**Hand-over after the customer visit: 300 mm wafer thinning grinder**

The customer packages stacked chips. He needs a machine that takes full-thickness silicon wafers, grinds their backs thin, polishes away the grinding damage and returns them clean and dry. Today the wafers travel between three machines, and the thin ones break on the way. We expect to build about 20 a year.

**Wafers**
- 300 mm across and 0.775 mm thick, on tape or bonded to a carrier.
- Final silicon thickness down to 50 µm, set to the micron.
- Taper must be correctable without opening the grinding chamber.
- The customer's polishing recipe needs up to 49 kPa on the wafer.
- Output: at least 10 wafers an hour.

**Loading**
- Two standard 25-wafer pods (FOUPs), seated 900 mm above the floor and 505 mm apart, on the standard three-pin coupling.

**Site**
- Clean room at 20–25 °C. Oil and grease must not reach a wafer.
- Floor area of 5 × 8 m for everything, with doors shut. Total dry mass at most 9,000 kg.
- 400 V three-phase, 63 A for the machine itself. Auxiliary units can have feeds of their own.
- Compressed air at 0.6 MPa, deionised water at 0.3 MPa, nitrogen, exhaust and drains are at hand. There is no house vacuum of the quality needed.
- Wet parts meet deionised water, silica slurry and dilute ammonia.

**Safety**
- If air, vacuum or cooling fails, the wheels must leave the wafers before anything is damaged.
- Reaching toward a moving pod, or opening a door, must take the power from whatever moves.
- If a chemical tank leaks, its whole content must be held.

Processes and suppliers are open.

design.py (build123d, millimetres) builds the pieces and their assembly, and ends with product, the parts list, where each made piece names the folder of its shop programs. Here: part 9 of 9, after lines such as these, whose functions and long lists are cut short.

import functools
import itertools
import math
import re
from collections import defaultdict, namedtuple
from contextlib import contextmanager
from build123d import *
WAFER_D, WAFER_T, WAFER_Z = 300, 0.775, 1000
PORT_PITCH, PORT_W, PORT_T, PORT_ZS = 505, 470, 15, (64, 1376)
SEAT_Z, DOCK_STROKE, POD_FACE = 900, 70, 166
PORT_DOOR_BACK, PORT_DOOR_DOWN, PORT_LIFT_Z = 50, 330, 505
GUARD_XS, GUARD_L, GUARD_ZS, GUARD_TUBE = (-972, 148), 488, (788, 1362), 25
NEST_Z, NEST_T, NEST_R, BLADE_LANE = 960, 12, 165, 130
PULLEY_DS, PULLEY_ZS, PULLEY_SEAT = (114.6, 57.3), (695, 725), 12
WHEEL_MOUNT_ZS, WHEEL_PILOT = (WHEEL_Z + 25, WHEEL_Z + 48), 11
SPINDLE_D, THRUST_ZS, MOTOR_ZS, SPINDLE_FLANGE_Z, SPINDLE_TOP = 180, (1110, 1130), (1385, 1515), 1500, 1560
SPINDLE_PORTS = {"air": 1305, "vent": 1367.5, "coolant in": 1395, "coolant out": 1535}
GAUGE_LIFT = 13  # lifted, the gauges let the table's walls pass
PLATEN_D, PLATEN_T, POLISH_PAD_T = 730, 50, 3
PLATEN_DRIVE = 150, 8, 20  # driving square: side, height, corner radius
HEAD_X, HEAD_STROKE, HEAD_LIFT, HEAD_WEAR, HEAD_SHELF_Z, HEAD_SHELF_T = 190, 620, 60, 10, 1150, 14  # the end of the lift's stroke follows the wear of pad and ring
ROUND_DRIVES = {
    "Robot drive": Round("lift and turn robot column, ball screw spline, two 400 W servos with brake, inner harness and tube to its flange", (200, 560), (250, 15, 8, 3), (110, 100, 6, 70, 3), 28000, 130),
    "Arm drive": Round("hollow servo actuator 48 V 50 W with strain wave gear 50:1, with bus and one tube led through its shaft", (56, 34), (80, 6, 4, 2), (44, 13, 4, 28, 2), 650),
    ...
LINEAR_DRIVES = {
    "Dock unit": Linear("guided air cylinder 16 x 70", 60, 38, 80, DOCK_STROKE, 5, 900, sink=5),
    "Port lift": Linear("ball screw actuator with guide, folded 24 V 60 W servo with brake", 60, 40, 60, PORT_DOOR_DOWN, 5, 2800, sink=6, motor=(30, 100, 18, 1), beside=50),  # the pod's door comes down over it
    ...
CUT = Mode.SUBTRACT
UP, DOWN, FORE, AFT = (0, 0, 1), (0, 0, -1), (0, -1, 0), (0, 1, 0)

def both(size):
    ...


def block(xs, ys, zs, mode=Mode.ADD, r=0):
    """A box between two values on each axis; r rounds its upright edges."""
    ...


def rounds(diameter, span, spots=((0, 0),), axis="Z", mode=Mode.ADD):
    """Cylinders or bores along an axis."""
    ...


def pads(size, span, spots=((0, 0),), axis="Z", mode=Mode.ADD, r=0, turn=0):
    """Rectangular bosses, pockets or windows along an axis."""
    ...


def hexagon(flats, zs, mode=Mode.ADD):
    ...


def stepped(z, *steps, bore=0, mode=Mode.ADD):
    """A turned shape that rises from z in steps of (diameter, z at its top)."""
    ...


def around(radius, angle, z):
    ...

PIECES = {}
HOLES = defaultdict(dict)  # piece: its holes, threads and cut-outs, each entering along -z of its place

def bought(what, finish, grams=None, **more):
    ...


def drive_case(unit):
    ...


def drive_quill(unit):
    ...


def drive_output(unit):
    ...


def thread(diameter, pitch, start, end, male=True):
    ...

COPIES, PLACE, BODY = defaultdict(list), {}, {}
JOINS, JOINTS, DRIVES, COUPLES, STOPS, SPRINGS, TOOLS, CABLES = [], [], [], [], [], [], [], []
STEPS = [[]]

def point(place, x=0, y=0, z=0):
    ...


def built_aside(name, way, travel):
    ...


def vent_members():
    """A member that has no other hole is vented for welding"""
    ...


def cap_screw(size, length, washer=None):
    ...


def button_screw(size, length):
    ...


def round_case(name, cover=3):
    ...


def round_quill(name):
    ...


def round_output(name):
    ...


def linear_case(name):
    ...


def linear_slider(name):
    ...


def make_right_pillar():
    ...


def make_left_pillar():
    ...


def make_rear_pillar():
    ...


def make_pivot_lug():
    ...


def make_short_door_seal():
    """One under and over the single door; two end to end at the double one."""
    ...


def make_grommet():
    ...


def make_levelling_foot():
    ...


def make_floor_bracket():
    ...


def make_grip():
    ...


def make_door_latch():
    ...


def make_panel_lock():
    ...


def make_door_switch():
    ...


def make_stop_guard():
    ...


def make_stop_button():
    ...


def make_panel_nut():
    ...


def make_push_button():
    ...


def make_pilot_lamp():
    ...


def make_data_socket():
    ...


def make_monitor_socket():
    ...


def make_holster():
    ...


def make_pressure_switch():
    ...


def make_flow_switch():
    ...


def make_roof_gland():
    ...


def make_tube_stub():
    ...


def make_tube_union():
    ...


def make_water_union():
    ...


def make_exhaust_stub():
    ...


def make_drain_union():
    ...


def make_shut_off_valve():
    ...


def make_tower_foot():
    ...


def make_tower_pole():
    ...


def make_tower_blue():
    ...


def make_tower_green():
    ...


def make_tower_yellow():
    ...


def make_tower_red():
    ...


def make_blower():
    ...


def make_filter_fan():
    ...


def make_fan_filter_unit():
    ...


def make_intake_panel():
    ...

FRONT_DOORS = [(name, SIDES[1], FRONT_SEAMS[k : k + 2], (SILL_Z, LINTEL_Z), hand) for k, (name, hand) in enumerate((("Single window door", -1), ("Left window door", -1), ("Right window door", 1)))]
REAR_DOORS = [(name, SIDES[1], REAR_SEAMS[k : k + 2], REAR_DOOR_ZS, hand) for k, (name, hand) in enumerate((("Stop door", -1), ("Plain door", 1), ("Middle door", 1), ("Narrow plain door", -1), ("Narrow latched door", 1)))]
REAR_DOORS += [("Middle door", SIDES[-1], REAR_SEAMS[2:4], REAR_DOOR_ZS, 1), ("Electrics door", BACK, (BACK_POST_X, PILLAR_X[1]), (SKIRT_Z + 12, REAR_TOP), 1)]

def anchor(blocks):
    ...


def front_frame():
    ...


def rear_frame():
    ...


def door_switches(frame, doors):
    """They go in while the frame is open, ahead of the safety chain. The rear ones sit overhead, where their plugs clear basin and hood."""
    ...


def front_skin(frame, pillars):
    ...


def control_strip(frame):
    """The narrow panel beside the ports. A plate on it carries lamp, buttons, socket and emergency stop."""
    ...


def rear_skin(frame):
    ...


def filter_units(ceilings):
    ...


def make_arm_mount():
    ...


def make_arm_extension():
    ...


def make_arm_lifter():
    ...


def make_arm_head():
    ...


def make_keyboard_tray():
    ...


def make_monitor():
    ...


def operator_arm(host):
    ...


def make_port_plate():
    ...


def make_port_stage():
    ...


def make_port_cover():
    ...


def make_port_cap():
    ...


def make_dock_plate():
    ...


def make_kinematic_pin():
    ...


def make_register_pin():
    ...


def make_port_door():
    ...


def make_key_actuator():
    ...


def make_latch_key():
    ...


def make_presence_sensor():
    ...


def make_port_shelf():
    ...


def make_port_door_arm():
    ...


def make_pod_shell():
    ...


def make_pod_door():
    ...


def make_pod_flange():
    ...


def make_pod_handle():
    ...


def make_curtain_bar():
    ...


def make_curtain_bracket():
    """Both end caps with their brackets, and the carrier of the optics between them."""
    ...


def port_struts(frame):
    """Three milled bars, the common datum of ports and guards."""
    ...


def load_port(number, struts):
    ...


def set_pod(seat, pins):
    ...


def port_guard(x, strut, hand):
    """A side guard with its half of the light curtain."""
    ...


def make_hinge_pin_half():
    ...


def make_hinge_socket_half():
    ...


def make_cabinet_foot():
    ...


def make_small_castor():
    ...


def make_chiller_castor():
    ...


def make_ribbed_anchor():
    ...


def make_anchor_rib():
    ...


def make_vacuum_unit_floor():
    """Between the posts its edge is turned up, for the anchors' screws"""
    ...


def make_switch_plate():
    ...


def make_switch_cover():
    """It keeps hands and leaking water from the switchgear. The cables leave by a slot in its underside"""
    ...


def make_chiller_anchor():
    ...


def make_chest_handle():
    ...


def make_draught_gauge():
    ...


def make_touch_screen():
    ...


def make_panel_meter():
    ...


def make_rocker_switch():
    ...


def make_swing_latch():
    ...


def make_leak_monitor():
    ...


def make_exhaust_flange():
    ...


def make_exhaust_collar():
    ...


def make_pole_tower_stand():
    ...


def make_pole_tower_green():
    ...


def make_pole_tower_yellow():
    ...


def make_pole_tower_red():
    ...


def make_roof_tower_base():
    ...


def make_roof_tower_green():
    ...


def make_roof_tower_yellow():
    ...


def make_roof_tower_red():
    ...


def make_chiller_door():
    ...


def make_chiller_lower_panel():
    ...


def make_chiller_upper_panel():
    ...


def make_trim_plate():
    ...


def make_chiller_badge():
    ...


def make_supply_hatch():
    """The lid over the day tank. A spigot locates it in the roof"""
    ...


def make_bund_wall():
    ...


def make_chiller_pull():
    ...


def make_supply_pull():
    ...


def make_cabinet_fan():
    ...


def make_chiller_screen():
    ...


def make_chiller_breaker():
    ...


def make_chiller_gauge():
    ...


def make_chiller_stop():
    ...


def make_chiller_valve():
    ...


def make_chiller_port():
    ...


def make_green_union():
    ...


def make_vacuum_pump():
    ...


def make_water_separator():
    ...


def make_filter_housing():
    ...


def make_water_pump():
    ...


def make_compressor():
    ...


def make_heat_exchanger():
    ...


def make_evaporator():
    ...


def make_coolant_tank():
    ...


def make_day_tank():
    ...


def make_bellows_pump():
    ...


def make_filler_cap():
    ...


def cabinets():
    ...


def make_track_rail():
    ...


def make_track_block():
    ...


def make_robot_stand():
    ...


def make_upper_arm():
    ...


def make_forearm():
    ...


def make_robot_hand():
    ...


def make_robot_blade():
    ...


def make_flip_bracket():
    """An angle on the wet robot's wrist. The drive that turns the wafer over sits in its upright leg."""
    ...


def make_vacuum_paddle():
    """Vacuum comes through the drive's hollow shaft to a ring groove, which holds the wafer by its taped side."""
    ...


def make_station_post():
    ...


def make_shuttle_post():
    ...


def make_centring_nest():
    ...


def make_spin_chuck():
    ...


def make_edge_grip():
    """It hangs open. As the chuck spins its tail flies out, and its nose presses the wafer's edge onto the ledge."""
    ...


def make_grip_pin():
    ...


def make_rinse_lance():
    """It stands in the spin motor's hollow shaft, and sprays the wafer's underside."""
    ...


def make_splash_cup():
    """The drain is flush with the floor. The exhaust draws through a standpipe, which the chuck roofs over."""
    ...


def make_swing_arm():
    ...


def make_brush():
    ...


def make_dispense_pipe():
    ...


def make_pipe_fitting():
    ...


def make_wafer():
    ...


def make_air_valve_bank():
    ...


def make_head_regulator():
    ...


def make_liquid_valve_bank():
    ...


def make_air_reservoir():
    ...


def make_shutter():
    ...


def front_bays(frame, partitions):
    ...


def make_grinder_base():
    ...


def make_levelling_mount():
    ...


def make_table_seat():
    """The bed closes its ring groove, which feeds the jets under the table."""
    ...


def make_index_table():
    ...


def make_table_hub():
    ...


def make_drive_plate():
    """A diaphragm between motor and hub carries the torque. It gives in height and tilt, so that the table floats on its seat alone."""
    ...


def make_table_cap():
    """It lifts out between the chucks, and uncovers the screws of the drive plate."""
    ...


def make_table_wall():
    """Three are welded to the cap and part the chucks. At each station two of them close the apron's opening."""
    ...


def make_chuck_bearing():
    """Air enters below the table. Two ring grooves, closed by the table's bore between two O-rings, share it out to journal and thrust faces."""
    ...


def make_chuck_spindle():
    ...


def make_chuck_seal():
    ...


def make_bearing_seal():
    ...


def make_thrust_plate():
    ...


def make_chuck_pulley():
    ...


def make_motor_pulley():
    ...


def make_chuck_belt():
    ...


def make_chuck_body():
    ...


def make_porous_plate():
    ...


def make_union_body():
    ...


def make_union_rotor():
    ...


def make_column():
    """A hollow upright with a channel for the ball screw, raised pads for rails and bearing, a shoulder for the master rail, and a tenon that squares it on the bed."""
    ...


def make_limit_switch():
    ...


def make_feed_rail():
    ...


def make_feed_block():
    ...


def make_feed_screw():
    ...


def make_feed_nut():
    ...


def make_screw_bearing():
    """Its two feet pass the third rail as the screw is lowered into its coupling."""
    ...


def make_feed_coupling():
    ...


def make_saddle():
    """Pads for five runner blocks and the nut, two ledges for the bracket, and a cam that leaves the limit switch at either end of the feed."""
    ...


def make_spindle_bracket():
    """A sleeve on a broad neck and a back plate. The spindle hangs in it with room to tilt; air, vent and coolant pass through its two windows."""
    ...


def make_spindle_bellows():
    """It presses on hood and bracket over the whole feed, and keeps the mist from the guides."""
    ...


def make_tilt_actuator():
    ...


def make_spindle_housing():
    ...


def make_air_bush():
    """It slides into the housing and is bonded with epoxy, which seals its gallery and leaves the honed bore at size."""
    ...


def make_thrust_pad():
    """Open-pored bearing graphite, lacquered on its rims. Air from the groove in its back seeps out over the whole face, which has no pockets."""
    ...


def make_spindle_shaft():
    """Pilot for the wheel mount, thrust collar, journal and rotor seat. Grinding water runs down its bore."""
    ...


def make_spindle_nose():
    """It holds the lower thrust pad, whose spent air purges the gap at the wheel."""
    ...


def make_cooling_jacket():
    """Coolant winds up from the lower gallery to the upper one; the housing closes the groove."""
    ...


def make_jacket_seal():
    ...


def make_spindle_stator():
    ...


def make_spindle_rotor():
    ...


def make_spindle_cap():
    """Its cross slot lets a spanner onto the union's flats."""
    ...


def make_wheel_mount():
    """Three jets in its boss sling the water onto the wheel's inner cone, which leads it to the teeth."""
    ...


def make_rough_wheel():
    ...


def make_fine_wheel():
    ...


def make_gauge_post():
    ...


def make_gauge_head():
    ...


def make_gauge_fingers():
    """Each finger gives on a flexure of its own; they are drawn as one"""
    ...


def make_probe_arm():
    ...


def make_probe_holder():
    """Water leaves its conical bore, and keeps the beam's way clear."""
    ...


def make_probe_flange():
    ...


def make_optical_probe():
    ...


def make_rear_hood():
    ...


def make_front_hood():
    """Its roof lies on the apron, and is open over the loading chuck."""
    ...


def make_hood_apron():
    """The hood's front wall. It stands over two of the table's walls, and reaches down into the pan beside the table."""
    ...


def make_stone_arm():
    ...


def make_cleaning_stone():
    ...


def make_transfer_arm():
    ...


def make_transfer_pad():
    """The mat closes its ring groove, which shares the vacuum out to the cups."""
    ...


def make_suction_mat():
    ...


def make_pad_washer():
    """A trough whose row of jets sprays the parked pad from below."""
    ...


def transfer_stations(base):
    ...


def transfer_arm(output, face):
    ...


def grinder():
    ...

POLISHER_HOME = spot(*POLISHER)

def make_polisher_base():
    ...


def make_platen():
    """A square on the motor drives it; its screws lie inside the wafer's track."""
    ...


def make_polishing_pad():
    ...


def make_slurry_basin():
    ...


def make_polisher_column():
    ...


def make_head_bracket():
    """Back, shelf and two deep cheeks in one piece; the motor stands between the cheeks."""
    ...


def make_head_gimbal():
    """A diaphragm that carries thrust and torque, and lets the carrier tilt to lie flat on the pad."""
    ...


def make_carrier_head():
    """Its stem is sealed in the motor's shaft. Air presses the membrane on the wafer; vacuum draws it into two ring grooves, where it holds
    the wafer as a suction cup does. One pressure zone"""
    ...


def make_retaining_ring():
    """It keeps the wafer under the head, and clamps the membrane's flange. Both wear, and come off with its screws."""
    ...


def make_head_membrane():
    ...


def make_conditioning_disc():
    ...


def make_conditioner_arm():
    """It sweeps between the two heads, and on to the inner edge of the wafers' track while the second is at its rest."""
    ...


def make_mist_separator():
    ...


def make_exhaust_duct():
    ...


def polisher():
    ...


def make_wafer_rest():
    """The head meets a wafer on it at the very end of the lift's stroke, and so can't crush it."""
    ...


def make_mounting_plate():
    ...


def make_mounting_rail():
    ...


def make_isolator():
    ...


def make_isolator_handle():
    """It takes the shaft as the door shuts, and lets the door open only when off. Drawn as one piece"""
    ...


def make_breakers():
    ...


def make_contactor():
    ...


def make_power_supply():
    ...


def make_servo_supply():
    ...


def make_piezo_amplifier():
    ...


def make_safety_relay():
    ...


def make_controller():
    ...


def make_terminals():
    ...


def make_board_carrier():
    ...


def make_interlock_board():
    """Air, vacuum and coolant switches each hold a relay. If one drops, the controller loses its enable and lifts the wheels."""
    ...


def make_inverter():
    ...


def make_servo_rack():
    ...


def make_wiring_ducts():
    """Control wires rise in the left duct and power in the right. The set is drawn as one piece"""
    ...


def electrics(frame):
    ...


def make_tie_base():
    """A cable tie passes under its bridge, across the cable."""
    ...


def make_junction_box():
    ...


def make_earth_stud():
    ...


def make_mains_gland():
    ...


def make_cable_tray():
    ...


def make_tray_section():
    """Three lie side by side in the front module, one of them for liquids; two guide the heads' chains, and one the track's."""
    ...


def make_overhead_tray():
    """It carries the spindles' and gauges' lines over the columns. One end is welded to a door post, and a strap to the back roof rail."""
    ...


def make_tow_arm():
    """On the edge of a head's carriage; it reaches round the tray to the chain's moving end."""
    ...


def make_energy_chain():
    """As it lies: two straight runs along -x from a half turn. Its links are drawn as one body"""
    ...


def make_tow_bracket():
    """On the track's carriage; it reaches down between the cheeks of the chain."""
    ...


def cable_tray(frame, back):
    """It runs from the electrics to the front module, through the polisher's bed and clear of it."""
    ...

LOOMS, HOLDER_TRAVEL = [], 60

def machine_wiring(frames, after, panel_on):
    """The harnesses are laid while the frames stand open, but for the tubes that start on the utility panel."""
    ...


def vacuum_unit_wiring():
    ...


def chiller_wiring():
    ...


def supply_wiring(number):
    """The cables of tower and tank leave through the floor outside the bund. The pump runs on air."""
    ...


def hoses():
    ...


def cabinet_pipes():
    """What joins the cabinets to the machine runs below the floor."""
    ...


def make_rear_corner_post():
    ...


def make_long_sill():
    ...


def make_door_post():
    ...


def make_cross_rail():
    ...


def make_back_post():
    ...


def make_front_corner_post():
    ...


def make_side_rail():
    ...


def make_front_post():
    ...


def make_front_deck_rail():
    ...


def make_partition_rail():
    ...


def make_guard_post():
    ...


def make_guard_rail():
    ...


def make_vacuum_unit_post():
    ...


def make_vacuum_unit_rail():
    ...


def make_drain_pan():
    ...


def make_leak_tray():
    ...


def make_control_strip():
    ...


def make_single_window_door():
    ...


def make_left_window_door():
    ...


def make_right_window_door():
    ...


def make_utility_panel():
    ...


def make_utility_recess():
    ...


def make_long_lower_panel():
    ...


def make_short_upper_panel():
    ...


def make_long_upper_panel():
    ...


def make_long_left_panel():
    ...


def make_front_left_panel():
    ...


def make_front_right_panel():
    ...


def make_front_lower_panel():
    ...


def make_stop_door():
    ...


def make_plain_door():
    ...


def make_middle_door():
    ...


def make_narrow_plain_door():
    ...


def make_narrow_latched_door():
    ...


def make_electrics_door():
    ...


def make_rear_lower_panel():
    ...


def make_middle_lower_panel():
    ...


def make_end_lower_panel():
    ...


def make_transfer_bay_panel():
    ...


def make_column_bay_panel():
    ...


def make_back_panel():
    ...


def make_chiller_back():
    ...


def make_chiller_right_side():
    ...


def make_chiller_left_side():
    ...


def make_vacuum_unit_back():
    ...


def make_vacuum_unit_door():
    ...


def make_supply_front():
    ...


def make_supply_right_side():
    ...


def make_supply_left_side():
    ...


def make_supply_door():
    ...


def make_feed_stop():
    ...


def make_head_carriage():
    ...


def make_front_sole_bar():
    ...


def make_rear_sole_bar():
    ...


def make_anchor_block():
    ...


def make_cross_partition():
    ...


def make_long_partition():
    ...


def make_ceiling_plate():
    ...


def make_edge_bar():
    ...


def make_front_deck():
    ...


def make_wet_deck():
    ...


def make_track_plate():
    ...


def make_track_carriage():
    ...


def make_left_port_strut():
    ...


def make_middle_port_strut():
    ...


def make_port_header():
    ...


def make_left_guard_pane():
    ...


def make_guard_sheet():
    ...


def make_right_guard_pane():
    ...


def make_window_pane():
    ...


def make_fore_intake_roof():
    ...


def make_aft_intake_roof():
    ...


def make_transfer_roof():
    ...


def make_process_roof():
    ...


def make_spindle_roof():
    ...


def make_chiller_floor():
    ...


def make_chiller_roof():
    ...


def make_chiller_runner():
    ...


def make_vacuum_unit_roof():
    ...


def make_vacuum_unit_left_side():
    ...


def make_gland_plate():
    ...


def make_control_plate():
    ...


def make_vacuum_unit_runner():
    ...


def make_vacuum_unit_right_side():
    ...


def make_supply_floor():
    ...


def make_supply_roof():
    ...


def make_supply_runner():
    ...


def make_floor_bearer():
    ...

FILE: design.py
# ======== Bought drives


@drive_case(ROUND_DRIVES["Index motor"])
def make_index_motor_case():
    return round_case("Index motor")


@drive_output(ROUND_DRIVES["Index motor"])
def make_index_motor_output():
    return round_output("Index motor")


@drive_case(ROUND_DRIVES["Chuck motor"])
def make_chuck_motor_case():
    return round_case("Chuck motor")


@drive_output(ROUND_DRIVES["Chuck motor"])
def make_chuck_motor_output():
    top = ROUND_DRIVES["Chuck motor"].output[1]
    with BuildPart() as part:
        add(round_output("Chuck motor"))
        block((8, 15), both(4), (top - PULLEY_SEAT, top))  # key DIN 6885, 8 x 7
    return part.part


@drive_case(ROUND_DRIVES["Feed motor"])
def make_feed_motor_case():
    return round_case("Feed motor")


@drive_output(ROUND_DRIVES["Feed motor"])
def make_feed_motor_output():
    return round_output("Feed motor")


@drive_case(ROUND_DRIVES["Gauge cylinder"])
def make_gauge_cylinder_case():
    return round_case("Gauge cylinder")


@drive_output(ROUND_DRIVES["Gauge cylinder"])
def make_gauge_cylinder_output():
    return round_output("Gauge cylinder")


@drive_case(ROUND_DRIVES["Swing drive"])
def make_swing_drive_case():
    return round_case("Swing drive")


@drive_quill(ROUND_DRIVES["Swing drive"])
def make_swing_drive_quill():
    return round_quill("Swing drive")


@drive_output(ROUND_DRIVES["Swing drive"])
def make_swing_drive_output():
    return round_output("Swing drive")


@drive_case(ROUND_DRIVES["Tool motor"])
def make_tool_motor_case():
    return round_case("Tool motor")


@drive_output(ROUND_DRIVES["Tool motor"])
def make_tool_motor_output():
    return round_output("Tool motor")


@drive_case(ROUND_DRIVES["Transfer drive"])
def make_transfer_drive_case():
    return round_case("Transfer drive")


@drive_quill(ROUND_DRIVES["Transfer drive"])
def make_transfer_drive_quill():
    return round_quill("Transfer drive")


@drive_output(ROUND_DRIVES["Transfer drive"])
def make_transfer_drive_output():
    return round_output("Transfer drive")


@drive_case(ROUND_DRIVES["Platen motor"])
def make_platen_motor_case():
    return round_case("Platen motor")


@drive_output(ROUND_DRIVES["Platen motor"])
def make_platen_motor_output():
    (side, high, corner), (diameter, top) = PLATEN_DRIVE, ROUND_DRIVES["Platen motor"].output[:2]
    with BuildPart() as part:
        add(round_output("Platen motor"))
        rounds(diameter, (top - high - 1, top), mode=CUT)
        pads((side - 0.1, side - 0.1), (top - high - 1, top), r=corner)
    return part.part


@drive_case(LINEAR_DRIVES["Head traverse"])
def make_head_traverse_case():
    return linear_case("Head traverse")


@drive_output(LINEAR_DRIVES["Head traverse"])
def make_head_traverse_slider():
    return linear_slider("Head traverse")


@drive_case(LINEAR_DRIVES["Head lift"])
def make_head_lift_case():
    return linear_case("Head lift")


@drive_output(LINEAR_DRIVES["Head lift"])
def make_head_lift_slider():
    return linear_slider("Head lift")


@drive_case(ROUND_DRIVES["Head motor"])
def make_head_motor_case():
    return round_case("Head motor")


@drive_output(ROUND_DRIVES["Head motor"])
def make_head_motor_output():
    return round_output("Head motor")


@drive_case(LINEAR_DRIVES["Shutter unit"])
def make_shutter_unit_case():
    return linear_case("Shutter unit")


@drive_output(LINEAR_DRIVES["Shutter unit"])
def make_shutter_unit_slider():
    return linear_slider("Shutter unit")


@drive_case(LINEAR_DRIVES["Track drive"])
def make_track_drive_case():
    return linear_case("Track drive")


@drive_output(LINEAR_DRIVES["Track drive"])
def make_track_drive_slider():
    return linear_slider("Track drive")


@drive_case(ROUND_DRIVES["Robot drive"])
def make_robot_drive_case():
    return round_case("Robot drive")


@drive_quill(ROUND_DRIVES["Robot drive"])
def make_robot_drive_quill():
    return round_quill("Robot drive")


@drive_output(ROUND_DRIVES["Robot drive"])
def make_robot_drive_output():
    return round_output("Robot drive")


@drive_case(ROUND_DRIVES["Arm drive"])
def make_arm_drive_case():
    return round_case("Arm drive")


@drive_output(ROUND_DRIVES["Arm drive"])
def make_arm_drive_output():
    return round_output("Arm drive")


@drive_case(ROUND_DRIVES["Spin motor"])
def make_spin_motor_case():
    return round_case("Spin motor", cover=8)


@drive_output(ROUND_DRIVES["Spin motor"])
def make_spin_motor_output():
    return round_output("Spin motor")


@drive_case(ROUND_DRIVES["Cup cylinder"])
def make_cup_cylinder_case():
    return round_case("Cup cylinder")


@drive_output(ROUND_DRIVES["Cup cylinder"])
def make_cup_cylinder_output():
    return round_output("Cup cylinder")


@drive_case(LINEAR_DRIVES["Shuttle unit"])
def make_shuttle_unit_case():
    return linear_case("Shuttle unit")


@drive_output(LINEAR_DRIVES["Shuttle unit"])
def make_shuttle_unit_slider():
    return linear_slider("Shuttle unit")


@drive_case(LINEAR_DRIVES["Dock unit"])
def make_dock_unit_case():
    return linear_case("Dock unit")


@drive_output(LINEAR_DRIVES["Dock unit"])
def make_dock_unit_slider():
    return linear_slider("Dock unit")


@drive_case(LINEAR_DRIVES["Port lift"])
def make_port_lift_case():
    return linear_case("Port lift")


@drive_output(LINEAR_DRIVES["Port lift"])
def make_port_lift_slider():
    return linear_slider("Port lift")


@drive_case(LINEAR_DRIVES["Port retreat"])
def make_port_retreat_case():
    return linear_case("Port retreat")


@drive_output(LINEAR_DRIVES["Port retreat"])
def make_port_retreat_slider():
    return linear_slider("Port retreat")


# ======== Screws


@bought("knurled thumb screw M6x10 with collar and hexagon socket, black", "blackened steel", 11, material="stainless steel 304", threads=thread(6, 1, 0, -10))
def make_thumb_screw_m6x10():
    with BuildPart() as part:
        stepped(-10, (6, 0), (10, 7), (18, 12))
        hexagon(4, (8, 12), CUT)
    return part.part

@bought("ISO7380 M4x8", "stainless steel", material="stainless steel 304")
def make_button_screw_m4x8():
    return button_screw(4, 8)


@bought("ISO7380 M5x10", "stainless steel", material="stainless steel 304")
def make_button_screw_m5x10():
    return button_screw(5, 10)


@bought("ISO7380 M6x12", "stainless steel", material="stainless steel 304")
def make_button_screw_m6x12():
    return button_screw(6, 12)


@bought("ISO4762 M4x16", "stainless steel", material="stainless steel 304")
def make_cap_screw_m4x16():
    return cap_screw(4, 16)


@bought("ISO4762 M5x20", "stainless steel", material="stainless steel 304")
def make_cap_screw_m5x20():
    return cap_screw(5, 20)


@bought("ISO4762 M6x20", "stainless steel", material="stainless steel 304")
def make_cap_screw_m6x20():
    return cap_screw(6, 20)


@bought("ISO4762 M6x30", "stainless steel", material="stainless steel 304")
def make_cap_screw_m6x30():
    return cap_screw(6, 30)


@bought("ISO4762 M6x40", "stainless steel", material="stainless steel 304")
def make_cap_screw_m6x40():
    return cap_screw(6, 40)


@bought("ISO4762 M8x25", "stainless steel", material="stainless steel 304")
def make_cap_screw_m8x25():
    return cap_screw(8, 25)


@bought("ISO4762 M8x30", "stainless steel", material="stainless steel 304")
def make_cap_screw_m8x30():
    return cap_screw(8, 30)


@bought("ISO4762 M8x100", "stainless steel", material="stainless steel 304")
def make_cap_screw_m8x100():
    return cap_screw(8, 100)


@bought("ISO4762 M10x35", "stainless steel", material="stainless steel 304")
def make_cap_screw_m10x35():
    return cap_screw(10, 35)


@bought("ISO4762 M10x60", "stainless steel", material="stainless steel 304")
def make_cap_screw_m10x60():
    return cap_screw(10, 60)


@bought("ISO4762 M12x50", "stainless steel", material="stainless steel 304")
def make_cap_screw_m12x50():
    return cap_screw(12, 50)


@bought("ISO4762 M16x60", "stainless steel", material="stainless steel 304")
def make_cap_screw_m16x60():
    return cap_screw(16, 60)


@bought("socket screw M8 x 25 with captive large washer, ISO 10644", "stainless steel", 22, material="stainless steel 316", threads=thread(8, 1.25, 0, -25))
def make_washer_screw_m8x25():
    return cap_screw(8, 25, (24, 2))


# ======== The machine, in the order in which it is built


def build_machine():
    base = grinder()
    transfer_drive = transfer_stations(base)
    with built_aside("polisher", (1, 0, 0), 300):
        polisher()
    with built_aside("rear frame", UP, 1900):
        rear, rear_blocks = rear_frame()
    transfer_arm(*transfer_drive)
    cable_tray(rear, electrics(rear))
    with built_aside("front module", FORE, 300):
        front, partitions, ceilings, pillars, front_blocks = front_frame()
        control_strip(front)
        front_bays(front, partitions)
        struts = port_struts(front)
        seats = [load_port(number, struts) for number in (1, 2)]
        for x, strut, hand in zip(GUARD_XS, struts[::2], ("left", "right")):
            port_guard(x, strut, hand)
        filter_units(ceilings)
    door_switches(front, FRONT_DOORS)
    door_switches(rear, REAR_DOORS)
    anchor(front_blocks + rear_blocks)
    frames_open = STEPS[-1][-1]["put"][-1]
    front_skin(front, pillars)
    rear_skin(rear)
    operator_arm(pillars[0])
    cabinets()
    for seat in seats:
        set_pod(*seat)
    machine_wiring((front, rear), frames_open, "@utility panel")
    chiller_wiring()
    vacuum_unit_wiring()
    for number in (1, 2):
        supply_wiring(number)
    hoses()
    cabinet_pipes()
    vent_members()


build_machine()
HARNESSES = [loom.entry() for loom in LOOMS]


def stretch(robot_, turn, out):
    """A robot's joints, turned from its rest and with its blade run straight out by "out" degrees at the elbow."""
    return {robot_ + " column": turn - out / 2, robot_ + " elbow": out, robot_ + " wrist": -out / 2}


def each(names, value):
    return {name.replace("#", number): value for name in names for number in "12"}


SHOW = [
    {"move": {**each(("single window door 1", "left window door 1", "right window door 1", "plain door 1", "middle door #"), 95), **each(("port # dock",), DOCK_STROKE), **each(("port # clamp",), 90),
              "track": -PORT_PITCH / 2, "dry robot column lift": 20, **stretch("dry robot", 184, 0), "shutter 3": -65}, "seconds": 1.1},
    {"move": {**each(("port # door",), PORT_DOOR_BACK), **stretch("dry robot", 184, 90), **stretch("wet robot", -23, 0), "wet robot flip": 180, "transfer arm": 90, "index": 60}, "seconds": 0.7},
    {"move": {**each(("port # lift",), -PORT_DOOR_DOWN), **stretch("dry robot", 184, 0), **stretch("wet robot", -23, 120), "head 2 traverse": HEAD_STROKE, "index": 120,
              **each(("cleaner # brush arm",), -50)}, "seconds": 0.8},
    {"move": {**each(("rough feed", "fine feed"), -19), **each(("rough gauge", "fine gauge", "optical gauge"), 1 - GAUGE_LIFT), **each(("head # lift",), -49), **each(("cleaner # cup",), 35),
              **each(("cleaner # brush arm lift", "conditioner arm lift"), -14), "transfer arm lift": -29, **stretch("wet robot", -23, 0), "shutter 3": 0}, "seconds": 0.7},
    {"move": {**each(("rough spindle", "fine spindle"), 2160), **each(("chuck #", "conditioner", "cleaner # brush"), 720), **each(("platen", "head #"), 540), **each(("cleaner # spin",), 1440),
              "conditioner arm": -26, "track": PORT_PITCH / 4, "shuttle": LINEAR_DRIVES["Shuttle unit"].stroke, "transfer arm lift": 0, "wet robot flip": 0}, "seconds": 2, "steady": True},
    {"move": {**each(("rough feed", "fine feed"), 80), **each(("head # lift", "rough gauge", "fine gauge", "optical gauge"), 0), "transfer arm": -45}, "seconds": 0.7},
    {"move": {"stone arm": -25, "stone arm lift": -16, "stone": 720, "chuck 3": 360}, "seconds": 0.5},
]

SPEC = {
    "grams": 7700000,
    "wafer": WAFER_D, "rpm": 3000, "volts": 400, "watts": 30000, "bar": 7, "range_c": [20, 25],
    "wetted": ["Spin chuck-1", "Splash cup-1", "Chuck body-1", "Porous plate-1", "Retaining ring-1", "Slurry basin-1", "Drain pan-1", "Edge grip-1", "Rinse lance-1", "Dispense pipe-1", "Swing arm-1",
               "Index table-1", "Table wall-1", "Chuck bearing-1", "Chuck spindle-1", "Spindle nose-1", "Spindle shaft-1", "Wheel mount-1", "Stone arm-1", "Front hood-1", "Hood apron-1",
               "Platen-1", "Carrier head-1", "Head gimbal-1", "Conditioner arm-1"],
    "meets": ["DI water", "silica slurry", "dilute NH4OH"],
    "flows": [{"of": "water", "bar": 3, "in": point(PLACE["Union body-4"], z=52), "out": point(PLACE["Wheel mount-1"], *around(13, 60, WHEEL_MOUNT_ZS[0] - 5)), "bore": 3},
              {"of": "water", "bar": 3, **{end: point(PLACE["Spindle housing-1"], 0, 3 - SPINDLE_D / 2, SPINDLE_PORTS["coolant " + end]) for end in ("in", "out")}, "bore": 4}],
    "loads": [{"on": "Porous plate-2", "newtons": 300, "way": list(DOWN)}, {"on": "Platen-1", "newtons": 3460, "way": list(DOWN), "at": point(POLISHER_HOME, HEAD_X, 0, WAFER_Z - POLISH_PAD_T)},
              {"on": "Carrier head-1", "newtons": 4460, "way": list(UP)}],
    "mates": [["Dock plate-1", "load port"], ["Dock plate-2", "load port"], ["Port door-1", "port door"], ["Chuck body-1", "wafer chuck 300"],
              *[[nest, "wafer pocket 300", point(PLACE[nest], z=WAFER_Z - NEST_Z), list(UP)] for nest in ("Centring nest-1", "Spin chuck-1")],
              ["Long partition-1", "slit 300"], ["Fan filter unit-1", "FFU"]],
}


def copies(shape):
    """All copies of a piece, in their places."""
    return [place * shape() for place in COPIES[shape.piece]]


if __name__ == "__main__":
    assembly = Compound(children=[
        *copies(make_grinder_base),  # Grinder base
        *copies(make_levelling_mount),  # Levelling mount
        *copies(make_drain_pan),  # Drain pan
        *copies(make_button_screw_m6x12),  # Button screw M6x12
        *copies(make_table_seat),  # Table seat
        *copies(make_cap_screw_m12x50),  # Cap screw M12x50
        *copies(make_index_motor_case),  # Index motor case
        *copies(make_index_motor_output),  # Index motor output
        *copies(make_cap_screw_m10x35),  # Cap screw M10x35
        *copies(make_index_table),  # Index table
        *copies(make_chuck_bearing),  # Chuck bearing
        *copies(make_cap_screw_m8x25),  # Cap screw M8x25
        *copies(make_washer_screw_m8x25),  # Washer screw M8x25
        *copies(make_chuck_spindle),  # Chuck spindle
        *copies(make_chuck_seal),  # Chuck seal
        *copies(make_bearing_seal),  # Bearing seal
        *copies(make_thrust_plate),  # Thrust plate
        *copies(make_chuck_pulley),  # Chuck pulley
        *copies(make_chuck_body),  # Chuck body
        *copies(make_cap_screw_m6x30),  # Cap screw M6x30
        *copies(make_porous_plate),  # Porous plate
        *copies(make_drive_plate),  # Drive plate
        *copies(make_table_hub),  # Table hub
        *copies(make_chuck_motor_case),  # Chuck motor case
        *copies(make_chuck_motor_output),  # Chuck motor output
        *copies(make_cap_screw_m6x20),  # Cap screw M6x20
        *copies(make_motor_pulley),  # Motor pulley
        *copies(make_chuck_belt),  # Chuck belt
        *copies(make_union_body),  # Union body
        *copies(make_union_rotor),  # Union rotor
        *copies(make_table_cap),  # Table cap
        *copies(make_table_wall),  # Table wall
        *copies(make_cap_screw_m8x100),  # Cap screw M8x100
        *copies(make_wafer),  # Wafer
        *copies(make_dispense_pipe),  # Dispense pipe
        *copies(make_pipe_fitting),  # Pipe fitting
        *copies(make_rear_hood),  # Rear hood
        *copies(make_column),  # Column
        *copies(make_limit_switch),  # Limit switch
        *copies(make_feed_motor_case),  # Feed motor case
        *copies(make_feed_motor_output),  # Feed motor output
        *copies(make_cap_screw_m5x20),  # Cap screw M5x20
        *copies(make_feed_coupling),  # Feed coupling
        *copies(make_feed_screw),  # Feed screw
        *copies(make_feed_nut),  # Feed nut
        *copies(make_screw_bearing),  # Screw bearing
        *copies(make_cap_screw_m10x60),  # Cap screw M10x60
        *copies(make_feed_rail),  # Feed rail
        *copies(make_feed_block),  # Feed block
        *copies(make_cap_screw_m8x30),  # Cap screw M8x30
        *copies(make_saddle),  # Saddle
        *copies(make_feed_stop),  # Feed stop
        *copies(make_cap_screw_m16x60),  # Cap screw M16x60
        *copies(make_spindle_bracket),  # Spindle bracket
        *copies(make_tilt_actuator),  # Tilt actuator
        *copies(make_spindle_housing),  # Spindle housing
        *copies(make_spindle_bellows),  # Spindle bellows
        *copies(make_air_bush),  # Air bush
        *copies(make_thrust_pad),  # Thrust pad
        *copies(make_cooling_jacket),  # Cooling jacket
        *copies(make_jacket_seal),  # Jacket seal
        *copies(make_spindle_shaft),  # Spindle shaft
        *copies(make_spindle_nose),  # Spindle nose
        *copies(make_cap_screw_m6x40),  # Cap screw M6x40
        *copies(make_spindle_stator),  # Spindle stator
        *copies(make_spindle_rotor),  # Spindle rotor
        *copies(make_spindle_cap),  # Spindle cap
        *copies(make_wheel_mount),  # Wheel mount
        *copies(make_rough_wheel),  # Rough wheel
        *copies(make_fine_wheel),  # Fine wheel
        *copies(make_gauge_post),  # Gauge post
        *copies(make_gauge_head),  # Gauge head
        *copies(make_gauge_fingers),  # Gauge fingers
        *copies(make_probe_arm),  # Probe arm
        *copies(make_probe_holder),  # Probe holder
        *copies(make_gauge_cylinder_case),  # Gauge cylinder case
        *copies(make_gauge_cylinder_output),  # Gauge cylinder output
        *copies(make_probe_flange),  # Probe flange
        *copies(make_cap_screw_m4x16),  # Cap screw M4x16
        *copies(make_optical_probe),  # Optical probe
        *copies(make_front_hood),  # Front hood
        *copies(make_hood_apron),  # Hood apron
        *copies(make_button_screw_m4x8),  # Button screw M4x8
        *copies(make_swing_drive_case),  # Swing drive case
        *copies(make_swing_drive_quill),  # Swing drive quill
        *copies(make_swing_drive_output),  # Swing drive output
        *copies(make_stone_arm),  # Stone arm
        *copies(make_tool_motor_case),  # Tool motor case
        *copies(make_tool_motor_output),  # Tool motor output
        *copies(make_cleaning_stone),  # Cleaning stone
        *copies(make_transfer_drive_case),  # Transfer drive case
        *copies(make_transfer_drive_quill),  # Transfer drive quill
        *copies(make_transfer_drive_output),  # Transfer drive output
        *copies(make_station_post),  # Station post
        *copies(make_centring_nest),  # Centring nest
        *copies(make_pad_washer),  # Pad washer
        *copies(make_polisher_base),  # Polisher base
        *copies(make_slurry_basin),  # Slurry basin
        *copies(make_platen_motor_case),  # Platen motor case
        *copies(make_platen_motor_output),  # Platen motor output
        *copies(make_platen),  # Platen
        *copies(make_polishing_pad),  # Polishing pad
        *copies(make_wafer_rest),  # Wafer rest
        *copies(make_swing_arm),  # Swing arm
        *copies(make_conditioning_disc),  # Conditioning disc
        *copies(make_conditioner_arm),  # Conditioner arm
        *copies(make_polisher_column),  # Polisher column
        *copies(make_head_traverse_case),  # Head traverse case
        *copies(make_head_traverse_slider),  # Head traverse slider
        *copies(make_head_carriage),  # Head carriage
        *copies(make_head_lift_case),  # Head lift case
        *copies(make_head_lift_slider),  # Head lift slider
        *copies(make_head_bracket),  # Head bracket
        *copies(make_head_gimbal),  # Head gimbal
        *copies(make_head_motor_case),  # Head motor case
        *copies(make_head_motor_output),  # Head motor output
        *copies(make_carrier_head),  # Carrier head
        *copies(make_head_membrane),  # Head membrane
        *copies(make_retaining_ring),  # Retaining ring
        *copies(make_mist_separator),  # Mist separator
        *copies(make_exhaust_duct),  # Exhaust duct
        *copies(make_rear_corner_post),  # Rear corner post
        *copies(make_long_sill),  # Long sill
        *copies(make_door_post),  # Door post
        *copies(make_cross_rail),  # Cross rail
        *copies(make_back_post),  # Back post
        *copies(make_overhead_tray),  # Overhead tray
        *copies(make_rear_pillar),  # Rear pillar
        *copies(make_pivot_lug),  # Pivot lug
        *copies(make_rear_sole_bar),  # Rear sole bar
        *copies(make_front_sole_bar),  # Front sole bar
        *copies(make_anchor_block),  # Anchor block
        *copies(make_levelling_foot),  # Levelling foot
        *copies(make_transfer_arm),  # Transfer arm
        *copies(make_transfer_pad),  # Transfer pad
        *copies(make_suction_mat),  # Suction mat
        *copies(make_mounting_plate),  # Mounting plate
        *copies(make_mounting_rail),  # Mounting rail
        *copies(make_button_screw_m5x10),  # Button screw M5x10
        *copies(make_isolator),  # Isolator
        *copies(make_isolator_handle),  # Isolator handle
        *copies(make_breakers),  # Breakers
        *copies(make_contactor),  # Contactor
        *copies(make_power_supply),  # Power supply
        *copies(make_safety_relay),  # Safety relay
        *copies(make_controller),  # Controller
        *copies(make_board_carrier),  # Board carrier
        *copies(make_interlock_board),  # Interlock board
        *copies(make_terminals),  # Terminals
        *copies(make_servo_supply),  # Servo supply
        *copies(make_piezo_amplifier),  # Piezo amplifier
        *copies(make_inverter),  # Inverter
        *copies(make_servo_rack),  # Servo rack
        *copies(make_cable_tray),  # Cable tray
        *copies(make_front_corner_post),  # Front corner post
        *copies(make_side_rail),  # Side rail
        *copies(make_front_post),  # Front post
        *copies(make_front_deck_rail),  # Front deck rail
        *copies(make_partition_rail),  # Partition rail
        *copies(make_cross_partition),  # Cross partition
        *copies(make_long_partition),  # Long partition
        *copies(make_ceiling_plate),  # Ceiling plate
        *copies(make_leak_tray),  # Leak tray
        *copies(make_right_pillar),  # Right pillar
        *copies(make_edge_bar),  # Edge bar
        *copies(make_left_pillar),  # Left pillar
        *copies(make_control_strip),  # Control strip
        *copies(make_pilot_lamp),  # Pilot lamp
        *copies(make_push_button),  # Push button
        *copies(make_data_socket),  # Data socket
        *copies(make_stop_guard),  # Stop guard
        *copies(make_stop_button),  # Stop button
        *copies(make_panel_nut),  # Panel nut
        *copies(make_front_deck),  # Front deck
        *copies(make_wet_deck),  # Wet deck
        *copies(make_shutter_unit_case),  # Shutter unit case
        *copies(make_shutter_unit_slider),  # Shutter unit slider
        *copies(make_shutter),  # Shutter
        *copies(make_track_plate),  # Track plate
        *copies(make_track_rail),  # Track rail
        *copies(make_track_block),  # Track block
        *copies(make_track_drive_case),  # Track drive case
        *copies(make_track_drive_slider),  # Track drive slider
        *copies(make_track_carriage),  # Track carriage
        *copies(make_robot_stand),  # Robot stand
        *copies(make_robot_drive_case),  # Robot drive case
        *copies(make_robot_drive_quill),  # Robot drive quill
        *copies(make_robot_drive_output),  # Robot drive output
        *copies(make_upper_arm),  # Upper arm
        *copies(make_arm_drive_case),  # Arm drive case
        *copies(make_arm_drive_output),  # Arm drive output
        *copies(make_forearm),  # Forearm
        *copies(make_robot_hand),  # Robot hand
        *copies(make_robot_blade),  # Robot blade
        *copies(make_flip_bracket),  # Flip bracket
        *copies(make_vacuum_paddle),  # Vacuum paddle
        *copies(make_spin_motor_case),  # Spin motor case
        *copies(make_spin_motor_output),  # Spin motor output
        *copies(make_cup_cylinder_case),  # Cup cylinder case
        *copies(make_cup_cylinder_output),  # Cup cylinder output
        *copies(make_splash_cup),  # Splash cup
        *copies(make_spin_chuck),  # Spin chuck
        *copies(make_edge_grip),  # Edge grip
        *copies(make_grip_pin),  # Grip pin
        *copies(make_rinse_lance),  # Rinse lance
        *copies(make_brush),  # Brush
        *copies(make_liquid_valve_bank),  # Liquid valve bank
        *copies(make_air_valve_bank),  # Air valve bank
        *copies(make_head_regulator),  # Head regulator
        *copies(make_air_reservoir),  # Air reservoir
        *copies(make_shuttle_unit_case),  # Shuttle unit case
        *copies(make_shuttle_unit_slider),  # Shuttle unit slider
        *copies(make_shuttle_post),  # Shuttle post
        *copies(make_left_port_strut),  # Left port strut
        *copies(make_middle_port_strut),  # Middle port strut
        *copies(make_port_plate),  # Port plate
        *copies(make_port_stage),  # Port stage
        *copies(make_port_header),  # Port header
        *copies(make_dock_unit_case),  # Dock unit case
        *copies(make_dock_unit_slider),  # Dock unit slider
        *copies(make_dock_plate),  # Dock plate
        *copies(make_kinematic_pin),  # Kinematic pin
        *copies(make_port_cover),  # Port cover
        *copies(make_port_cap),  # Port cap
        *copies(make_port_lift_case),  # Port lift case
        *copies(make_port_lift_slider),  # Port lift slider
        *copies(make_port_shelf),  # Port shelf
        *copies(make_port_retreat_case),  # Port retreat case
        *copies(make_port_retreat_slider),  # Port retreat slider
        *copies(make_port_door_arm),  # Port door arm
        *copies(make_port_door),  # Port door
        *copies(make_register_pin),  # Register pin
        *copies(make_key_actuator),  # Key actuator
        *copies(make_latch_key),  # Latch key
        *copies(make_presence_sensor),  # Presence sensor
        *copies(make_guard_post),  # Guard post
        *copies(make_guard_rail),  # Guard rail
        *copies(make_left_guard_pane),  # Left guard pane
        *copies(make_curtain_bar),  # Curtain bar
        *copies(make_curtain_bracket),  # Curtain bracket
        *copies(make_guard_sheet),  # Guard sheet
        *copies(make_right_guard_pane),  # Right guard pane
        *copies(make_fan_filter_unit),  # Fan filter unit
        *copies(make_floor_bracket),  # Floor bracket
        *copies(make_single_window_door),  # Single window door
        *copies(make_window_pane),  # Window pane
        *copies(make_door_latch),  # Door latch
        *copies(make_grip),  # Grip
        *copies(make_short_door_seal),  # Short door seal
        *copies(make_grommet),  # Grommet
        *copies(make_door_switch),  # Door switch
        *copies(make_left_window_door),  # Left window door
        *copies(make_right_window_door),  # Right window door
        *copies(make_utility_panel),  # Utility panel
        *copies(make_utility_recess),  # Utility recess
        *copies(make_tube_stub),  # Tube stub
        *copies(make_tube_union),  # Tube union
        *copies(make_water_union),  # Water union
        *copies(make_exhaust_stub),  # Exhaust stub
        *copies(make_drain_union),  # Drain union
        *copies(make_shut_off_valve),  # Shut off valve
        *copies(make_pressure_switch),  # Pressure switch
        *copies(make_flow_switch),  # Flow switch
        *copies(make_panel_lock),  # Panel lock
        *copies(make_long_lower_panel),  # Long lower panel
        *copies(make_short_upper_panel),  # Short upper panel
        *copies(make_long_upper_panel),  # Long upper panel
        *copies(make_long_left_panel),  # Long left panel
        *copies(make_front_left_panel),  # Front left panel
        *copies(make_front_right_panel),  # Front right panel
        *copies(make_front_lower_panel),  # Front lower panel
        *copies(make_fore_intake_roof),  # Fore intake roof
        *copies(make_aft_intake_roof),  # Aft intake roof
        *copies(make_intake_panel),  # Intake panel
        *copies(make_tower_foot),  # Tower foot
        *copies(make_tower_pole),  # Tower pole
        *copies(make_tower_blue),  # Tower blue
        *copies(make_tower_green),  # Tower green
        *copies(make_tower_yellow),  # Tower yellow
        *copies(make_tower_red),  # Tower red
        *copies(make_monitor_socket),  # Monitor socket
        *copies(make_holster),  # Holster
        *copies(make_stop_door),  # Stop door
        *copies(make_plain_door),  # Plain door
        *copies(make_middle_door),  # Middle door
        *copies(make_narrow_plain_door),  # Narrow plain door
        *copies(make_narrow_latched_door),  # Narrow latched door
        *copies(make_electrics_door),  # Electrics door
        *copies(make_filter_fan),  # Filter fan
        *copies(make_rear_lower_panel),  # Rear lower panel
        *copies(make_middle_lower_panel),  # Middle lower panel
        *copies(make_end_lower_panel),  # End lower panel
        *copies(make_transfer_bay_panel),  # Transfer bay panel
        *copies(make_column_bay_panel),  # Column bay panel
        *copies(make_back_panel),  # Back panel
        *copies(make_transfer_roof),  # Transfer roof
        *copies(make_thumb_screw_m6x10),  # Thumb screw M6x10
        *copies(make_process_roof),  # Process roof
        *copies(make_spindle_roof),  # Spindle roof
        *copies(make_roof_gland),  # Roof gland
        *copies(make_blower),  # Blower
        *copies(make_arm_mount),  # Arm mount
        *copies(make_arm_extension),  # Arm extension
        *copies(make_arm_lifter),  # Arm lifter
        *copies(make_arm_head),  # Arm head
        *copies(make_keyboard_tray),  # Keyboard tray
        *copies(make_monitor),  # Monitor
        *copies(make_chiller_floor),  # Chiller floor
        *copies(make_chiller_back),  # Chiller back
        *copies(make_chiller_roof),  # Chiller roof
        *copies(make_chiller_right_side),  # Chiller right side
        *copies(make_chiller_left_side),  # Chiller left side
        *copies(make_chiller_runner),  # Chiller runner
        *copies(make_switch_plate),  # Switch plate
        *copies(make_switch_cover),  # Switch cover
        *copies(make_chiller_castor),  # Chiller castor
        *copies(make_coolant_tank),  # Coolant tank
        *copies(make_water_pump),  # Water pump
        *copies(make_compressor),  # Compressor
        *copies(make_heat_exchanger),  # Heat exchanger
        *copies(make_evaporator),  # Evaporator
        *copies(make_chiller_door),  # Chiller door
        *copies(make_hinge_pin_half),  # Hinge pin half
        *copies(make_hinge_socket_half),  # Hinge socket half
        *copies(make_chiller_lower_panel),  # Chiller lower panel
        *copies(make_chiller_pull),  # Chiller pull
        *copies(make_chiller_upper_panel),  # Chiller upper panel
        *copies(make_cabinet_fan),  # Cabinet fan
        *copies(make_chiller_anchor),  # Chiller anchor
        *copies(make_chiller_screen),  # Chiller screen
        *copies(make_chiller_breaker),  # Chiller breaker
        *copies(make_chiller_gauge),  # Chiller gauge
        *copies(make_chiller_stop),  # Chiller stop
        *copies(make_trim_plate),  # Trim plate
        *copies(make_chiller_badge),  # Chiller badge
        *copies(make_chiller_valve),  # Chiller valve
        *copies(make_chiller_port),  # Chiller port
        *copies(make_filler_cap),  # Filler cap
        *copies(make_vacuum_unit_floor),  # Vacuum unit floor
        *copies(make_vacuum_unit_back),  # Vacuum unit back
        *copies(make_vacuum_unit_roof),  # Vacuum unit roof
        *copies(make_vacuum_unit_post),  # Vacuum unit post
        *copies(make_vacuum_unit_rail),  # Vacuum unit rail
        *copies(make_vacuum_unit_left_side),  # Vacuum unit left side
        *copies(make_exhaust_collar),  # Exhaust collar
        *copies(make_exhaust_flange),  # Exhaust flange
        *copies(make_gland_plate),  # Gland plate
        *copies(make_control_plate),  # Control plate
        *copies(make_vacuum_unit_runner),  # Vacuum unit runner
        *copies(make_cabinet_foot),  # Cabinet foot
        *copies(make_small_castor),  # Small castor
        *copies(make_vacuum_pump),  # Vacuum pump
        *copies(make_water_separator),  # Water separator
        *copies(make_filter_housing),  # Filter housing
        *copies(make_vacuum_unit_door),  # Vacuum unit door

        *copies(make_vacuum_unit_right_side),  # Vacuum unit right side
        *copies(make_chest_handle),  # Chest handle
        *copies(make_draught_gauge),  # Draught gauge
        *copies(make_touch_screen),  # Touch screen
        *copies(make_panel_meter),  # Panel meter
        *copies(make_rocker_switch),  # Rocker switch
        *copies(make_swing_latch),  # Swing latch
        *copies(make_leak_monitor),  # Leak monitor
        *copies(make_ribbed_anchor),  # Ribbed anchor
        *copies(make_anchor_rib),  # Anchor rib
        *copies(make_pole_tower_stand),  # Pole tower stand
        *copies(make_pole_tower_green),  # Pole tower green
        *copies(make_pole_tower_yellow),  # Pole tower yellow
        *copies(make_pole_tower_red),  # Pole tower red
        *copies(make_supply_floor),  # Supply floor
        *copies(make_supply_front),  # Supply front
        *copies(make_supply_roof),  # Supply roof
        *copies(make_supply_right_side),  # Supply right side
        *copies(make_supply_left_side),  # Supply left side
        *copies(make_supply_runner),  # Supply runner
        *copies(make_floor_bearer),  # Floor bearer
        *copies(make_supply_hatch),  # Supply hatch
        *copies(make_bund_wall),  # Bund wall
        *copies(make_day_tank),  # Day tank
        *copies(make_bellows_pump),  # Bellows pump
        *copies(make_supply_door),  # Supply door
        *copies(make_supply_pull),  # Supply pull
        *copies(make_green_union),  # Green union
        *copies(make_roof_tower_base),  # Roof tower base
        *copies(make_roof_tower_green),  # Roof tower green
        *copies(make_roof_tower_yellow),  # Roof tower yellow
        *copies(make_roof_tower_red),  # Roof tower red
        *copies(make_pod_shell),  # Pod shell
        *copies(make_pod_door),  # Pod door
        *copies(make_pod_flange),  # Pod flange
        *copies(make_pod_handle),  # Pod handle
        *copies(make_wiring_ducts),  # Wiring ducts
        *copies(make_tie_base),  # Tie base
        *copies(make_junction_box),  # Junction box
        *copies(make_earth_stud),  # Earth stud
        *copies(make_mains_gland),  # Mains gland
        *copies(make_tray_section),  # Tray section
        *copies(make_tow_arm),  # Tow arm
        *copies(make_energy_chain),  # Energy chain
        *copies(make_tow_bracket),  # Tow bracket
    ])

    for name, entry in PIECES.items():
        tapped = [{"male": False, "d": h.size, "pitch": h.pitch, "from": point(h.place), "to": point(h.place, z=-h.depth)} for h in HOLES[name].values() if h.kind == "seat" or h.kind == "thread" and "bought" in entry]
        if tapped:
            entry["threads"] = entry.get("threads", []) + tapped

    product = {
        "name": "300 mm ultra-clean wafer thinning grinder",
        "yearly": 20,
        "pieces": PIECES,
        "bodies": {body: [copy for copy in BODY if BODY[copy] == body] for body in ("frame", *(j["moves"] for j in JOINTS))},
        "joins": JOINS,
        "joints": JOINTS,
        "stops": STOPS,
        "couples": COUPLES,
        "springs": SPRINGS,
        "drives": DRIVES,
        "tools": TOOLS,
        # Mains, 400 V three-phase 63 A with neutral: from below the floor through the gland to the terminals, then in 16 mm2 to the isolator, whose handle is on the door,
        #   the two contactors in series, and the busbar of the drives' five breakers.
        #   Spindle motors, 2 x 12 A: a breaker of 20 A and an inverter each, 4 x 4 mm2 screened, with the thermistor pair.
        #   Feed (with brakes), index, chuck, transfer, shuttle, track and dry robot motors, 18 A in all: 25 A and 6 mm2 to servo rack 1, then one cable each, 4 x 0.75 mm2 with brake and encoder pairs.
        #   Platen, head, traverse, head lift, wet robot and spin motors, 21 A in all: 25 A and 6 mm2 to servo rack 2, then the same, and 4 x 2.5 mm2 to the platen.
        #   Blower 0.6 A, filter units, 2 x 0.8 A, the electrics' fan, 0.4 A at 230 V, and the 24 V supply: breakers of 6 A ahead of the contactors, 10 mm2 to their busbar, then 1.5 mm2.
        #   Earth: 16 mm2 from the terminals to a stud on the rear frame and on to the front one, 4 mm2 to the door, a wire to each drive and supply, and a core in each motor's cable.
        # Small servos, 48 V 10 A: from the servo supply, on the fifth breaker (6 A), through fuse terminals to the rear swing drives (4 A each) and the junction box (10 A),
        #   whose ports (4 A each) feed the robots' arm drives and the brush arms. Each swing drive passes its tool motor's 24 V through its shaft.
        # Control, 24 V 20 A: from the power supply through fuse terminals to controller (8 A), racks (4 A each), safety relay and piezo amplifier (2 A each), interlock board (1 A) and junction box (12 A).
        #   Valve banks, head regulator and port lifts (CAN), pod sensors, buttons, data sockets, monitor, curtain emitter and front tower: fused ports of the junction box.
        #   Gauges, rear tower and the rear tool motors: controller. The optical probe's fibre goes to its interferometer card.
        #   Tilt actuators, 150 V 30 mA each: piezo amplifier, a screened cable each. Feed limit switches: servo rack 1, 3 x 0.25 mm2.
        #   Light curtain, stop buttons and door switches: one chain of two channels to the safety relay, 4 x 0.34 mm2; it drops both contactors and the drives' torque.
        #   Pressure and flow switches: interlock board, 3 x 0.25 mm2; it makes the feeds lift the wheels.
        #   Mapping sensor: an input of the dry robot's wrist drive, 3 x 0.14 mm2.
        # Vacuum unit, 400 V 10 A from below the floor, 4 x 4 mm2: wall breaker, branch breakers, a contactor each for vacuum pump (3.4 A) and water pump (1.8 A);
        #   its own 24 V supply feeds screen, meter, buttons, leak monitor, level switch and tower.
        # Chiller, 400 V 20 A from below the floor, 4 x 4 mm2: door breaker, branch breakers, a contactor each for compressor (5 A), pump (1.8 A) and heater (2.9 A);
        #   its own 24 V supply feeds controller, stop button and the two fans.
        #   In both, every earth core has a stud of its own on the welded switch plate, and 4 mm2 joins the door to the shell.
        # Supply cabinets, 24 V 2 A from below the floor: towers, and the tanks' level and leak sensors, which stop the pumps; their pumps run on air.
        # Air, 6 bar: shut-off valve, reservoir, valve bank, then a twin tube to each dock, clamp, port door, pair of keys, shutter and cup, a tube to each gauge,
        #   and a hose to the table's seat, each chuck and spindle bearing, and the regulator that gives each head's membrane 0 to 49 kPa.
        # Water, 3 bar: liquid valves, then spindles, dispense pipes, pad washers, stone, optical probe and cleaners.
        # Vacuum, -80 kPa: a valve for each chuck, each pad and the wet robot's paddle; each also lets water in, to free the wafer and flush the pores.
        #   The heads take theirs through the regulator, to lift and carry the wafer.
        "harnesses": HARNESSES,
        "cables": CABLES,
        "order": STEPS[0],
        "show": SHOW,
        "spec": SPEC,
    }
